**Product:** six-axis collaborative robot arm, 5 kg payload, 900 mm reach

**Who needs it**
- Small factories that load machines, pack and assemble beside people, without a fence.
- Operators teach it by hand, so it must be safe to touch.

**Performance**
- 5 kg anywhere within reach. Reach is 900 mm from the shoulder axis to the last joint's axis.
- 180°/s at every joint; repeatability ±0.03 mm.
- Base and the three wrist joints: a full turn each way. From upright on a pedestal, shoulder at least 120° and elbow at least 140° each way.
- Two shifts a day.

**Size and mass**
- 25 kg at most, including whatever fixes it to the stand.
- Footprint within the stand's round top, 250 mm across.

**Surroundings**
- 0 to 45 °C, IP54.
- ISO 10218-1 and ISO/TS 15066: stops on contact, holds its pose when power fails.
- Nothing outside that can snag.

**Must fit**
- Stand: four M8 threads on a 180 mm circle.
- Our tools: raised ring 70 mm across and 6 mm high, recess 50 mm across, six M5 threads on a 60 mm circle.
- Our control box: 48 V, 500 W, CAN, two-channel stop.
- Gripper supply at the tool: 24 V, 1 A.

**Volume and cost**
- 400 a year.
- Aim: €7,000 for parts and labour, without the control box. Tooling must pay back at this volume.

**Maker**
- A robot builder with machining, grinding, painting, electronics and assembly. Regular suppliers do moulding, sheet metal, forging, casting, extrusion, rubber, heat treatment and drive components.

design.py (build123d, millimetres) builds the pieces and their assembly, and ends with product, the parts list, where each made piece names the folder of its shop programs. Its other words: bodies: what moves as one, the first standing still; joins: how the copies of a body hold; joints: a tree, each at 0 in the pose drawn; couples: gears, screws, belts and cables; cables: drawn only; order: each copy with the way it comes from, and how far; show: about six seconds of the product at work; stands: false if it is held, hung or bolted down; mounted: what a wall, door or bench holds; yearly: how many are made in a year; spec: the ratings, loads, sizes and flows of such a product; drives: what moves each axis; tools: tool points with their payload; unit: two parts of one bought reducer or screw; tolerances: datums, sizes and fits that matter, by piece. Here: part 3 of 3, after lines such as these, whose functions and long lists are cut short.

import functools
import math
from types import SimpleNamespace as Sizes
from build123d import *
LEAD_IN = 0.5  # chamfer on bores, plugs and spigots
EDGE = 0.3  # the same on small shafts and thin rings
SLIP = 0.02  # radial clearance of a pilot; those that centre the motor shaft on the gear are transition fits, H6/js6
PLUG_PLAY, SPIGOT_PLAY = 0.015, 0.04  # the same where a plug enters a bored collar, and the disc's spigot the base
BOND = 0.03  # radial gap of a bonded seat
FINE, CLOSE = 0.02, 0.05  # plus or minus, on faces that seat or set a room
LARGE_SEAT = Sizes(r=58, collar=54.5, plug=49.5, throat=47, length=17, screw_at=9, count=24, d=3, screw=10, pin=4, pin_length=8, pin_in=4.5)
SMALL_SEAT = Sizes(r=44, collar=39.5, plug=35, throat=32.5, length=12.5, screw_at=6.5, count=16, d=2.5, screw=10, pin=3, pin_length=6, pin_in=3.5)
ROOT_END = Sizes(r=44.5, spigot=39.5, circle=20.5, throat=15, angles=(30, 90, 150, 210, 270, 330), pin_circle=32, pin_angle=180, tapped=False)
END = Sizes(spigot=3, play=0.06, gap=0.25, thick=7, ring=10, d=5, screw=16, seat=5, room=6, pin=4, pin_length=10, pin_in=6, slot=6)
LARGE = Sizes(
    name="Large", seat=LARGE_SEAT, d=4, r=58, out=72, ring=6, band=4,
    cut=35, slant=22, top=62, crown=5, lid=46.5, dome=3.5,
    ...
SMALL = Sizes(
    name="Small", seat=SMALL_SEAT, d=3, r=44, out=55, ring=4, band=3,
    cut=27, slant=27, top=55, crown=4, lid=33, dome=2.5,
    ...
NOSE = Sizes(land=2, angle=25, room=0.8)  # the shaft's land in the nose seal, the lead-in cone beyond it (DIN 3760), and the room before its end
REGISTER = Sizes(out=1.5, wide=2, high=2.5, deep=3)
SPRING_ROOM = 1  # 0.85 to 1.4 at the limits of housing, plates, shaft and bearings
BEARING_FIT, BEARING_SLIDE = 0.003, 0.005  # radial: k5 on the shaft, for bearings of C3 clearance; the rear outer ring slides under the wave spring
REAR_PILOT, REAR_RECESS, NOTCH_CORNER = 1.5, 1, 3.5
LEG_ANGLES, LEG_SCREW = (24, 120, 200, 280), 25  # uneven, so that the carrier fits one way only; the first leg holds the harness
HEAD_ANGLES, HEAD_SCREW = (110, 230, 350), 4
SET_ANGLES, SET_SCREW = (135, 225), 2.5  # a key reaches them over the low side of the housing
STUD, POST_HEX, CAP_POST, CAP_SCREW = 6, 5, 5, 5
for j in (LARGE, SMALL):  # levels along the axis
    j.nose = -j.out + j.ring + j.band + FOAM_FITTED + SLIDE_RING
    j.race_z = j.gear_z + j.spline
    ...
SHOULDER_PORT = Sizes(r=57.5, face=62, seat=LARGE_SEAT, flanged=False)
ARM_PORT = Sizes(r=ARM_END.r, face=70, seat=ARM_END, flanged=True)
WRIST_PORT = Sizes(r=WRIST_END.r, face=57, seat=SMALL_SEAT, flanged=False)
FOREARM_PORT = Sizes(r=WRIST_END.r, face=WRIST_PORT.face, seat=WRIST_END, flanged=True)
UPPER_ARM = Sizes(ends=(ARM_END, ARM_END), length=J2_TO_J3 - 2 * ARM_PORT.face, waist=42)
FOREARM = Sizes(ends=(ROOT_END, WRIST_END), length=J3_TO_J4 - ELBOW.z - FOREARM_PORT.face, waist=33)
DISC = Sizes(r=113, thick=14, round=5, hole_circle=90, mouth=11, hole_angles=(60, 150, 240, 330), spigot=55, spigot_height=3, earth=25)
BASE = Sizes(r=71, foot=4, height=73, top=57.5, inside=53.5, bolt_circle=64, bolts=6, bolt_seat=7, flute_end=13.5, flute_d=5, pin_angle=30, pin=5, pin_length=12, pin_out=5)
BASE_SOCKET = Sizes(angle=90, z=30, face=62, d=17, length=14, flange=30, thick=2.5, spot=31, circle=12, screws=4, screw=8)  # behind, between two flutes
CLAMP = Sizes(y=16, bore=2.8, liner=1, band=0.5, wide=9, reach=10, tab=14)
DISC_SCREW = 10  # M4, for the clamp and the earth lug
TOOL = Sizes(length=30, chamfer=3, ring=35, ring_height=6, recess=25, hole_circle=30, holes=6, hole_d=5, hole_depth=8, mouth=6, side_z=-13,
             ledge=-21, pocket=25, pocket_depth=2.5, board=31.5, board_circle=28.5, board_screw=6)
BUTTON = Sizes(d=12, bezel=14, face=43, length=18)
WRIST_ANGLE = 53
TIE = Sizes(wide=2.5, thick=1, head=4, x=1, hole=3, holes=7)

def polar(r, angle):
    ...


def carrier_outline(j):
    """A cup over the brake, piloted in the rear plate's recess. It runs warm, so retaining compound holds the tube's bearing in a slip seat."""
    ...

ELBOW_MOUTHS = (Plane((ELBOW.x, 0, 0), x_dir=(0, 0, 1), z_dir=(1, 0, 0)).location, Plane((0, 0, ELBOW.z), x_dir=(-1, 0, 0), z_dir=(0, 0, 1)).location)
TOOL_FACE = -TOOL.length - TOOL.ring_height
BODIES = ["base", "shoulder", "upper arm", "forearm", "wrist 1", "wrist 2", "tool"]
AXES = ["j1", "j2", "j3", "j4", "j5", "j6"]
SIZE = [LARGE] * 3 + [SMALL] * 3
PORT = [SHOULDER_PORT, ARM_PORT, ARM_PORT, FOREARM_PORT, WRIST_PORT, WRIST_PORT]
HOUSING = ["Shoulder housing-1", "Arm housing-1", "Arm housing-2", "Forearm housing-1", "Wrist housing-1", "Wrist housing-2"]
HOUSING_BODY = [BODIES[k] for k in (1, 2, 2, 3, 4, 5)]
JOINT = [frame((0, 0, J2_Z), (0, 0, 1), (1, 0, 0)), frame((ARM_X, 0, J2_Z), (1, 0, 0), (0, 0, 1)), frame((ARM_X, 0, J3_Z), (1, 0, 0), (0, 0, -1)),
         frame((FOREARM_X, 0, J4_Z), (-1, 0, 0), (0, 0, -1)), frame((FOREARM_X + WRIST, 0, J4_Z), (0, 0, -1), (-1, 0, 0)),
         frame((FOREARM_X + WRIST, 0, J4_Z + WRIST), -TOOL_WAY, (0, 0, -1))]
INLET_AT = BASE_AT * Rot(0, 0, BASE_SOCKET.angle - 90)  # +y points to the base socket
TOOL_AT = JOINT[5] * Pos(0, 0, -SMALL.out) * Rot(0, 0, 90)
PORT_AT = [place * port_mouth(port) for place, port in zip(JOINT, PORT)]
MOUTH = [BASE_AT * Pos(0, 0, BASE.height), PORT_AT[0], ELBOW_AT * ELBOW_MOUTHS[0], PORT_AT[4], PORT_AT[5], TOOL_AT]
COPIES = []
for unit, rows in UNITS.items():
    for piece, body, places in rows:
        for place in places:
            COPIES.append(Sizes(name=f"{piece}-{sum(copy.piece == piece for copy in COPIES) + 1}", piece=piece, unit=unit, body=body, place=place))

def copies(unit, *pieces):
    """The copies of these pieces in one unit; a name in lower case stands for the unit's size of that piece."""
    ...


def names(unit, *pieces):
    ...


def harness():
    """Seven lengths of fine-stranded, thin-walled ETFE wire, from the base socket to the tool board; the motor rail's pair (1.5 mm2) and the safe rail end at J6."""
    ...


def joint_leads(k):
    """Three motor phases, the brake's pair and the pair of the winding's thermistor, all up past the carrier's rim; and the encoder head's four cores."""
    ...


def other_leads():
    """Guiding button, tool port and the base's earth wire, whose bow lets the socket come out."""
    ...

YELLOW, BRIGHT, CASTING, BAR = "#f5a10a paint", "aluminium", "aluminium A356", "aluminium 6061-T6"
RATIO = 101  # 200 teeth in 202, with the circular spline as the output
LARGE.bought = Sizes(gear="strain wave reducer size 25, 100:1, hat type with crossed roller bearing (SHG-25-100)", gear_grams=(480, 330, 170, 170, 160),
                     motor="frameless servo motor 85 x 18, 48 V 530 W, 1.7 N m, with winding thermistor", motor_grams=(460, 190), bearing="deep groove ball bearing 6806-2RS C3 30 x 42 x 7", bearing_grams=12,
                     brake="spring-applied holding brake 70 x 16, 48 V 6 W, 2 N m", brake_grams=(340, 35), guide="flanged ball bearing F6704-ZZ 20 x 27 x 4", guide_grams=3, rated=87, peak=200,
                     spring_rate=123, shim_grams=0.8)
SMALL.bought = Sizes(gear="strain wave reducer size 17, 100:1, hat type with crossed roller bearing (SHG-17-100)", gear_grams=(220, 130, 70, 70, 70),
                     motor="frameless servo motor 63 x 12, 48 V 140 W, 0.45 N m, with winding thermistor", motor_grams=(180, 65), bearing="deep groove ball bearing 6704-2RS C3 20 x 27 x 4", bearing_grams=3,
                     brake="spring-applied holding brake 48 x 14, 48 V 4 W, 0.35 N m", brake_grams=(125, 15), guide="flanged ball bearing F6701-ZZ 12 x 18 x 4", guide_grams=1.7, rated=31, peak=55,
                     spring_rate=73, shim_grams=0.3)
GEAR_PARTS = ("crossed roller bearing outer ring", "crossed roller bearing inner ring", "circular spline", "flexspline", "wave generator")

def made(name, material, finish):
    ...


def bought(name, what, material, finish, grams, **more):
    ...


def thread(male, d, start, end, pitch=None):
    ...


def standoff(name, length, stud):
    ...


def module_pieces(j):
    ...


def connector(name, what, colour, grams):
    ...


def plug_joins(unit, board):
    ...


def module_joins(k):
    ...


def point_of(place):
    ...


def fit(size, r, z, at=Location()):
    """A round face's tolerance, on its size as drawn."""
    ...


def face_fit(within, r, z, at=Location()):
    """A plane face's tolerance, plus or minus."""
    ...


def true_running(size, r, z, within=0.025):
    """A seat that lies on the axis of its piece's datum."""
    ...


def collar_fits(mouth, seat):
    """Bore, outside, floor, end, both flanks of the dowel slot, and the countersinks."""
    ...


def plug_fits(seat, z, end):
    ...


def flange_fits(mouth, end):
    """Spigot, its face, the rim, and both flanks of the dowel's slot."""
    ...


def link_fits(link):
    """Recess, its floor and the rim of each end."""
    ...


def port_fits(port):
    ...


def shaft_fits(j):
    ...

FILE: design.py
def module_fits(j, housings):
    """The registers that keep motor shaft, gear and encoder in line, the seats of bearings, seals and stator, and the faces that set the rooms along the axis."""
    register_z, rear_z, front_z, back_z = j.shoulder + REGISTER.high / 2, j.rear_z - REAR_PILOT / 2, *(z + j.bearing[2] / 2 for z in j.bearing_z)
    barrel = [fit("H9", j.gear_bore, j.front_z), fit("H6", j.register, register_z), fit("H7", j.stator, j.stack_z), true_running("H6", j.stator - 1, rear_z),
              face_fit(CLOSE, j.gear - 1, j.shoulder), face_fit(CLOSE, j.rear_r - 1, j.rear_z, Rot(0, 0, 90))]
    own = {"front plate": [fit("h8", j.gear, j.shoulder - j.front / 2), true_running("js6", j.register, register_z), fit("JS6", j.bearing[1], front_z),
                           true_running("js6", j.gear_pilot, j.front_z - LEAD_IN), fit("H8", j.seal[1], j.seal_z + 1),
                           face_fit(FINE, j.gear - 1, j.shoulder), face_fit(CLOSE, j.gear - 1, j.front_z), face_fit(FINE, j.bearing[1] - 0.7, j.bearing_z[0])],
           "rear plate": [fit("js6", j.stator - 1, rear_z), true_running("JS6", j.bearing[1] + BEARING_SLIDE, back_z), fit("H8", j.carrier, j.brake_z + EDGE),
                          face_fit(FINE, j.rear_r - 1, j.rear_z), face_fit(FINE, j.bearing[1] - 1, j.spring_z + SPRING_ROOM), face_fit(CLOSE, j.carrier - 1, j.brake_z)],
           "output flange": [*plug_fits(j.seat, j.seat.screw_at - j.out, -j.out), fit("H7", j.spline_r, j.gear_z + 1), fit("H8", j.nose_seal[1], j.nose_seal_z + 1),
                             fit("H8", j.tube + BOND, j.tube_z + 1), face_fit(CLOSE, j.spline_r - 0.7, j.gear_z), face_fit(CLOSE, j.nose_seal[0], j.shaft_z - NOSE.room)],
           "motor shaft": shaft_fits(j), "cable tube": [fit("h6", j.tube - SLIP, 0)], "seam ring": [fit("H8", j.seat.collar + BOND, j.ring / 2)],
           "encoder carrier": [fit("h7", j.carrier - SLIP, j.floor_z + 1), fit("H7", carrier_outline(j)[0][0], j.floor_top),
                               face_fit(CLOSE, -j.carrier + 1, j.brake_z, Rot(0, 0, LEG_ANGLES[0])), face_fit(CLOSE, j.head_circle, j.floor_z)]}
    return {**{name: barrel + port_fits(port) for name, port in housings.items()}, **{f"{j.name} {piece}": fits for piece, fits in own.items()}}

def tolerances():
    tool_face = [true_running(size, r, TOOL_FACE + TOOL.ring_height / 2, 0.03) for size, r in (("H7", TOOL.recess), ("h7", TOOL.ring))]
    fits = {**module_fits(LARGE, {"Shoulder housing": SHOULDER_PORT, "Arm housing": ARM_PORT}), **module_fits(SMALL, {"Forearm housing": FOREARM_PORT, "Wrist housing": WRIST_PORT}),
            "Upper arm": link_fits(UPPER_ARM), "Forearm": link_fits(FOREARM), "Elbow": [*collar_fits(ELBOW_MOUTHS[0], LARGE_SEAT), *flange_fits(ELBOW_MOUTHS[1], ROOT_END)],
            "Mounting disc": [fit("h8", DISC.spigot - SPIGOT_PLAY, DISC.thick + 1)], "Base": [*collar_fits(Pos(0, 0, BASE.height), LARGE_SEAT), fit("H8", DISC.spigot, 2)],
            "Tool flange": [*collar_fits(Location(), SMALL_SEAT), *tool_face, face_fit(CLOSE, TOOL.ring - 2, TOOL_FACE)]}
    bands = {piece: {"general": "ISO 2768-mK", "features": features} for piece, features in fits.items()}
    for j in (LARGE, SMALL):  # the front plate's pilots are measured from its bearing seat
        bands[f"{j.name} front plate"]["datums"] = [point_of(Pos(1 - j.gear, 0, j.shoulder)), point_of(Pos(-j.bearing[1], 0, j.bearing_top - 1))]
    return bands


def axis_of(at, direction=(0, 0, 1)):
    return [round(value, 6) for value in (Location((0, 0, 0), at.orientation) * Pos(*direction)).position]


def put(what, at, travel, direction=(0, 0, 1)):
    return {"put": what, "from": axis_of(at, direction), "travel": travel}


def one_by_one(some, travel, direction=(0, 0, 1)):
    return [put([copy.name], copy.place, travel, direction) for copy in some]


def housing_steps(k):
    """What a housing gets before its link is screwed on."""
    j, at, inserts = SIZE[k], JOINT[k], names(k, "threaded insert")
    return [{"put": [HOUSING[k]]}, *(put(what, at, 2 * j.r, (0, 0, side)) for what, side in (
        (inserts[:j.gear_count], -1), (names(k, "stator"), -1), (inserts[j.gear_count:], 1), (names(k, "rear plate"), 1), (names(k, "rear plate screw"), 1)))]


def drive_groups(k):
    """What is built aside for a joint."""
    j, at, axis = SIZE[k], JOINT[k], AXES[k]
    front = lambda what, travel=2 * j.r: put(what, at, travel, (0, 0, -1))
    rear = lambda what, travel=2 * j.r: put(what, at, travel)
    bearings = list(zip(names(k, "motor bearing inner ring"), names(k, "motor bearing outer ring")))
    shaft = [{"put": names(k, "motor shaft")}, rear(names(k, "rotor")), rear(list(bearings[1])), front(list(bearings[0]))]
    plate = [{"put": names(k, "front plate")}, rear(names(k, "shaft seal")), front(names(k, "front O-ring"))]
    flange = [{"put": names(k, "output flange")}, rear(names(k, "nose seal")), rear(names(k, "output O-ring")), rear(names(k, "cable tube")), *one_by_one(copies(k, "coupling dowel"), 10)]
    head = [{"put": names(k, "encoder head")}, rear(names(k, "encoder ferrite"), 10)]
    carrier = [{"put": names(k, "encoder carrier")}, rear(names(k, "tube bearing outer ring", "tube bearing inner ring"), 10), front([f"@{axis} encoder head"], 30),
               front(names(k, "Encoder head screw"), 30), rear(names(k, "thermal pad"), 10)]
    board = [{"put": names(k, "drive board")}, *(rear(names(k, f"{kind} socket"), 10) for kind in ("Power", "Bus", "Motor", "Lead"))]
    groups = {"shaft": shaft, "front plate": plate, "flange": flange, "encoder head": head, "carrier": carrier, "board": board}
    return [{"group": f"{axis} {name}", "steps": steps} for name, steps in groups.items()]


def drive_steps(k):
    """A joint is built and tried on the bench, before it goes on the arm.
    The depths of its housing and front plate and the length over the shaft's bearings are gauged, and decide its shim ring.
    Before its gear goes on, a dial on the shaft sweeps the front plate's pilot: 0.04 of run-out at most."""
    j, at, axis, set_screws = SIZE[k], JOINT[k], AXES[k], copies(k, "Encoder set screw")
    front = lambda what, travel=2 * j.r: put(what, at, travel, (0, 0, -1))
    rear = lambda what, travel=2 * j.r: put(what, at, travel)
    return [front(names(k, "shim ring")), front(names(k, "wave spring")), front([f"@{axis} shaft"]), front([f"@{axis} front plate"]), front(names(k, *GEAR_PARTS)), front(names(k, "gear screw")),
            front([f"@{axis} flange"], 3 * j.r), front(names(k, "output screw")), rear(names(k, "cable liner"), 3 * j.r), rear(names(k, "brake", "brake disc")), rear(names(k, "brake screw")),
            rear(names(k, "motor encoder ring")), *one_by_one(set_screws[:2], j.r), rear(names(k, "output encoder ring")), *one_by_one(set_screws[2:], j.r),
            rear([f"@{axis} carrier"]), rear(names(k, "Carrier screw")), rear([f"@{axis} board"]), rear(names(k, "Cap standoff")), *plug_steps(k, "Motor plug", "Lead plug")]


def link_screw_steps(unit, mouth, end):
    """In a housing, a straight driver reaches the screws on the cap's side over the low rim, and an angle head the others through the gear's empty room."""
    out = axis_of(mouth, (0, 0, -end.r))
    return [put([screw.name], screw.place, 3 * end.r) if polar(1, angle)[0] > 0 else {"put": [screw.name], "path": [out, axis_of(mouth, (-end.r, 0, 0))]}
            for screw, angle in zip(copies(unit, "Link screw"), end.angles)]


def plug_steps(unit, *plugs):
    return [{"put": [copy.name], "path": [axis_of(copy.place, (5, 0, 0)), axis_of(copy.place, (0, 0, 40))]} for copy in copies(unit, *plugs)]


def tie_steps(unit):
    return [{"put": [tie], "in_place": "tied"} for tie in names(unit, "Board cable tie", "leg cable tie")]


def ring_steps(k):
    return [put(names(k, ring), MOUTH[k], 20) for ring in ("seam ring", "slide ring")]


def couple_steps(unit):
    """The screws, and then their covers, which have waited stretched over the next piece."""
    covers = names(unit, "seam gasket", "seam band")
    return [*one_by_one(copies(unit, "coupling screw"), 15), *({"put": [cover], "in_place": "opened"} for cover in covers)]


def closing_steps(k):
    at = JOINT[k]
    return [*plug_steps(k, "Power plug", "Bus plug"), *tie_steps(k), *(put(names(k, piece), at, 60) for piece in ("cap gasket", "cap", "Cap screw")), *one_by_one(copies(k, "lid tape", "cap lid"), 10)]


def assembly_order():
    up = Location()
    group = lambda name, *steps: {"group": name, "steps": [step for some in steps for step in some]}
    dowelled = lambda copy, link: [{"put": [copy]}, *(step for n in (0, 1) for step in one_by_one(copies(f"{link} {n}", "Link dowel"), 10))]
    housed = lambda k, unit: [put([f"@{AXES[k]} housing"], PORT_AT[k], 30, (0, 0, -1)), *link_screw_steps(unit, PORT_AT[k], PORT[k].seat)]
    tool_board = [{"put": ["Tool board-1"]}, put(names("tool", "Bus socket", "Lead socket", "Port socket"), TOOL_AT, 10)]
    tool = [{"put": ["Tool flange-1"]}, put(["@tool board"], TOOL_AT, 40), put(names("tool", "Tool board screw"), TOOL_AT, 40), put(["Guiding button-1"], TOOL_AT, 25, (1, 0, 0)),
            put(["Tool port-1"], TOOL_AT, 20, (0, -1, 0)), *plug_steps("tool", "Lead plug", "Port plug", "Bus plug"), *tie_steps("tool")]
    return [
        *(aside for k in range(6) for aside in drive_groups(k)), *(group(f"{AXES[k]} housing", housing_steps(k)) for k in (1, 2, 3)), group("tool board", tool_board),
        group("shoulder", housing_steps(0), drive_steps(0)),
        group("upper arm", dowelled("Upper arm-1", "upper arm"), housed(1, "upper arm 0"), housed(2, "upper arm 1"), drive_steps(1), drive_steps(2)),
        group("forearm", dowelled("Forearm-1", "forearm"), [put(["Elbow-1"], up, 30, (0, 0, -1)), put(names("forearm 0", "Link screw"), up, FOREARM.length + 20)],
              housed(3, "forearm 1"), drive_steps(3), ring_steps(2)),
        *(group(f"wrist {k - 3}", housing_steps(k), drive_steps(k), ring_steps(k - 1)) for k in (4, 5)), group("tool", tool, ring_steps(5)),
        {"put": ["Mounting disc-1"]}, put(["Base dowel-1"], up, 20), put(["Base-1"], up, 30), put([f"Base bolt, thread lock-{n + 1}" for n in range(BASE.bolts)], up, 100),
        put(["Base socket-1"], INLET_AT, 30, (0, 1, 0)), put([f"Socket screw, thread lock-{n + 1}" for n in range(BASE_SOCKET.screws)], INLET_AT, 30, (0, 1, 0)),
        put(["Earth lug-1"], up, 100), put(["Earth screw, thread lock-1"], up, 100), put(["Harness clamp-1"], up, 100), put(["Harness clamp screw, thread lock-1"], up, 100),
        *ring_steps(0), put(["@shoulder"], MOUTH[0], 30), *couple_steps(0), put(["Rating plate-1"], up, 30, (-1, 0, 0)),
        *ring_steps(1), put(["@upper arm"], MOUTH[1], 30), *couple_steps(1),
        *(step for k in range(2, 6) for step in (put([f"@{BODIES[k + 1]}"], MOUTH[k], 30, (0, 0, -1)), *couple_steps(k))),
        *(step for k in range(6) for step in closing_steps(k))]


SINGLES = {"shoulder": ["Rating plate-1"], "upper arm": ["Upper arm-1"], "forearm": ["Elbow-1", "Forearm-1"], "tool": ["Tool flange-1", "Tool board-1", "Guiding button-1", "Tool port-1"]}


def body_copies(body):
    return [*SINGLES.get(body, []), *(housing for housing, on in zip(HOUSING, HOUSING_BODY) if on == body), *(copy.name for copy in COPIES if copy.body == body)]


def hinge(name, k, on, moves, z):
    return {"name": name, "type": "hinge", "on": on, "moves": moves, "at": [round(value, 4) for value in (JOINT[k] * Pos(0, 0, z)).position], "axis": axis_of(JOINT[k])}


product = {
    "name": "Six-axis collaborative robot arm, 5 kg, 900 mm",
    "yearly": 400,
    "pieces": {
        **made("Mounting disc", BAR, "#a5a7a0 paint"), **made("Base", CASTING, "#9a9fa0 paint"), **made("Shoulder housing", CASTING, YELLOW), **made("Arm housing", CASTING, YELLOW),
        **made("Forearm housing", CASTING, YELLOW), **made("Wrist housing", CASTING, YELLOW), **made("Elbow", CASTING, YELLOW),
        **made("Upper arm", CASTING, "#101012 paint"), **made("Forearm", CASTING, "#101012 paint"),
        **made("Tool flange", BAR, BRIGHT), **made("Tool board", "FR4", "green plastic"), **made("Rating plate", "PET", BRIGHT),  # the plate is metallised film, and has no edge to cut a hand
        **module_pieces(LARGE), **module_pieces(SMALL),
        "Link screw, thread lock": {"bought": f"ISO4762 M{END.d}x{END.screw}"}, "Link dowel": {"bought": f"ISO2338 {END.pin}x{END.pin_length}"},
        "Base bolt, thread lock": {"bought": "ISO4762 M6x20"}, "Base dowel": {"bought": f"ISO2338 {BASE.pin}x{BASE.pin_length}"},
        "Earth screw, thread lock": {"bought": f"ISO7380 M4x{DISC_SCREW}"}, "Harness clamp screw, thread lock": {"bought": f"ISO7380 M4x{DISC_SCREW}"},
        **bought("Harness clamp", f"rubber-lined cable clamp DIN 3016, for 5 to 6 mm, band {CLAMP.wide} wide, M4", "steel", "zinc steel", 3),
        "Cap screw": {"bought": f"ISO7380 M3x{CAP_SCREW}"}, "Tool board screw, thread lock": {"bought": f"ISO7380 M3x{TOOL.board_screw}"}, **standoff("Cap standoff, thread lock", CAP_POST, STUD),
        "Carrier screw, thread lock": {"bought": f"ISO4762 M3x{LEG_SCREW}"}, "Encoder head screw, thread lock": {"bought": f"ISO4762 M2x{HEAD_SCREW}"},
        "Encoder set screw, thread lock": {"bought": f"ISO4026 M2x{SET_SCREW}"}, "Socket screw, thread lock": {"bought": f"ISO4762 M3x{BASE_SOCKET.screw}"},
        **bought("Board cable tie", f"cable tie {TIE.wide} x 100", "PA6", "white plastic", 0.3, flexible=True),
        **connector("Power", "2 poles, 60 V 15 A, 30 A peak", "red", 1.2), **connector("Bus", "5 poles, 60 V 2 A", "black", 0.4), **connector("Motor", "3 poles, 60 V 15 A, 30 A peak", "yellow", 2),
        **connector("Lead", "4 poles, 2 A", "white", 0.3), **connector("Port", "8 poles, 2 A", "white", 0.5),
        **bought("Base socket", "flanged circular panel connector with gasket and leads, 7 poles, 60 V 20 A, IP67", "brass", "nickel", 50),
        **bought("Earth lug", "crimp ring terminal M4, 1.5 mm2", "copper", "tin", 1),
        **bought("Guiding button", "lit push button M12 x 0.75, 24 V 1 A, IP65", "stainless steel", "stainless steel", 9, threads=[thread(True, BUTTON.d, (0, 0, 0), (0, 0, -12), 0.75)]),
        **bought("Tool port", "8-pole sealed panel connector, 24 V 2 A", "PA6", "black plastic", 4),
    },
    "bodies": {body: body_copies(body) for body in BODIES + [f"{axis} rotor" for axis in AXES]},
    "joins": [*(join for k in range(6) for join in module_joins(k)), *plug_joins("tool", "Tool board-1"), [names("tool", "Board cable tie")[0], "Tool board-1", "tie"],
              *([names(f"{link.lower()} {n}", "Link dowel")[0], f"{link}-1", "press"] for link in ("Upper arm", "Forearm") for n in (0, 1)),
              ["Base dowel-1", "Mounting disc-1", "press"], ["Rating plate-1", HOUSING[0], "glue"], ["Tool port-1", "Tool flange-1", "glue"]],
    # No axis has a stop. Within these ranges the controller keeps the links apart: from upright, J2 is free to about 145 degrees and J3 to about 165.
    "joints": [*(hinge(axis, k, BODIES[k], BODIES[k + 1], SIZE[k].race_z + SIZE[k].race / 2) | {"range": [-360, 360]} for k, axis in enumerate(AXES)),
               *(hinge(f"{axis} rotor", k, HOUSING_BODY[k], f"{axis} rotor", 0) for k, axis in enumerate(AXES))],
    # J1 and J2 carry their housings on the moving link, so their rotors turn the other way
    "couples": [{"follows": f"{axis} rotor", "drive": axis, "ratio": -RATIO if k < 2 else RATIO, "between": names(k, "wave generator", "flexspline" if k < 2 else "circular spline"), "unit": True}
                for k, axis in enumerate(AXES)],
    "drives": [{"joint": axis, "by": names(k, "stator", "rotor"), "rated": SIZE[k].bought.rated, "peak": SIZE[k].bought.peak, "speed": 180, "brake": True} for k, axis in enumerate(AXES)],
    "tools": [{"on": "Tool flange-1", "at": [round(value, 2) for value in (TOOL_AT * Pos(0, 0, TOOL_FACE)).position], "payload_kg": 5}],
    # The control box is left out. It holds mains, fuses and the two-channel stop, and feeds three 48 V rails through the base socket and on from board to board:
    # Motor rail: red wire, black return; 10.5 A rated (500 W). The box gives 20 A for a second, trips at a lasting 12 A, and is fused 15 A, the plugs' rating;
    #   each board fuses its own bridge (J1-J3 12 A, J4-J6 5 A). The stop's first channel opens the rail. The braking resistor stays on the arm's side
    #   of that contactor, and each board trips its bridge over 56 V.
    # Safe rail: the violet lead, one core in a screen of its own; 0.7 A, fused 1 A in the box and 0.5 A on each board. The stop's second channel opens it. It alone feeds the
    #   brake coils and, through a diode, the gate drivers' 12 V: without it the bridges can't switch and the brakes close, whatever the software does and however the motors generate.
    #   Each length's screen lies on the return at its base end only, so a chafe from either side blows a fuse before two rails can meet.
    #   Before each start the box sees that the open safe rail is dead.
    # Logic rail: the thin orange wire, 0.65 A, fused 1 A in the box and again on each board. The stop leaves it on, so that positions are kept and the gripper holds.
    #   3.3 V 0.2 A: made straight from it on every board, for controller, transceiver and encoder. 24 V 1 A: made on the tool board, for the tool port (red, black, and the grey
    #   signal cable) and the button's lamp; its converter limits the current, and the controller reports a sag and switches it off. Through J6 an orange pair is the logic rail and its return.
    # To free a person: the box's hold-to-run release, or with no mains its battery unit on the base socket, feeds logic and safe rail with the motor rail open,
    #   and opens the brake of one axis at a time.
    # CAN: the white twisted pair, in the bus plugs; terminated in the box and on the tool board.
    # Each motor: the three-phase bridge of its own board, by the yellow, green and blue leads (J1-J3 10 A, 20 A peak; J4-J6 3.5 A, 7 A). Its thermistor: an input of
    #   that board, by the brown pair; a second thermistor sits at the bridge.
    # Each brake: the low-side switch of its own board, by the grey pair. Each encoder head: the BiSS port of that board, by the black four-core lead.
    # Guiding button: an input of the tool board, by its grey cable. Earth: green wire from the base socket to the disc.
    "cables": [*harness(), *(cable for k in range(6) for cable in joint_leads(k)), *other_leads()],
    # Each length of the harness is threaded before its coupling is closed; only its plugs stand in the order
    "order": assembly_order(),
    "tolerances": tolerances(),
    "show": [{"move": {"j1": 40, "j2": 25, "j3": 70, "j4": -5, "j5": WRIST_ANGLE, "j6": -180}, "seconds": 1.6},
             {"move": {"j2": 40, "j3": 85, "j4": 35}, "seconds": 0.7}, {"move": {"j2": 20, "j3": 70, "j4": 0, "j6": -120}, "seconds": 0.6},
             {"move": {"j1": -60, "j6": 110}, "seconds": 2}, {"move": {"j2": 45, "j3": 65, "j4": 20, "j6": 180}, "seconds": 0.7},
             {"move": {axis: 0 for axis in AXES}, "seconds": 1.6}],
    "stands": False,
    "mounted": ["Mounting disc-1"],
    "spec": {"grams": 20400 + 1500, "volts": 48, "watts": 500, "ip": 54, "celsius": [0, 45]},
}
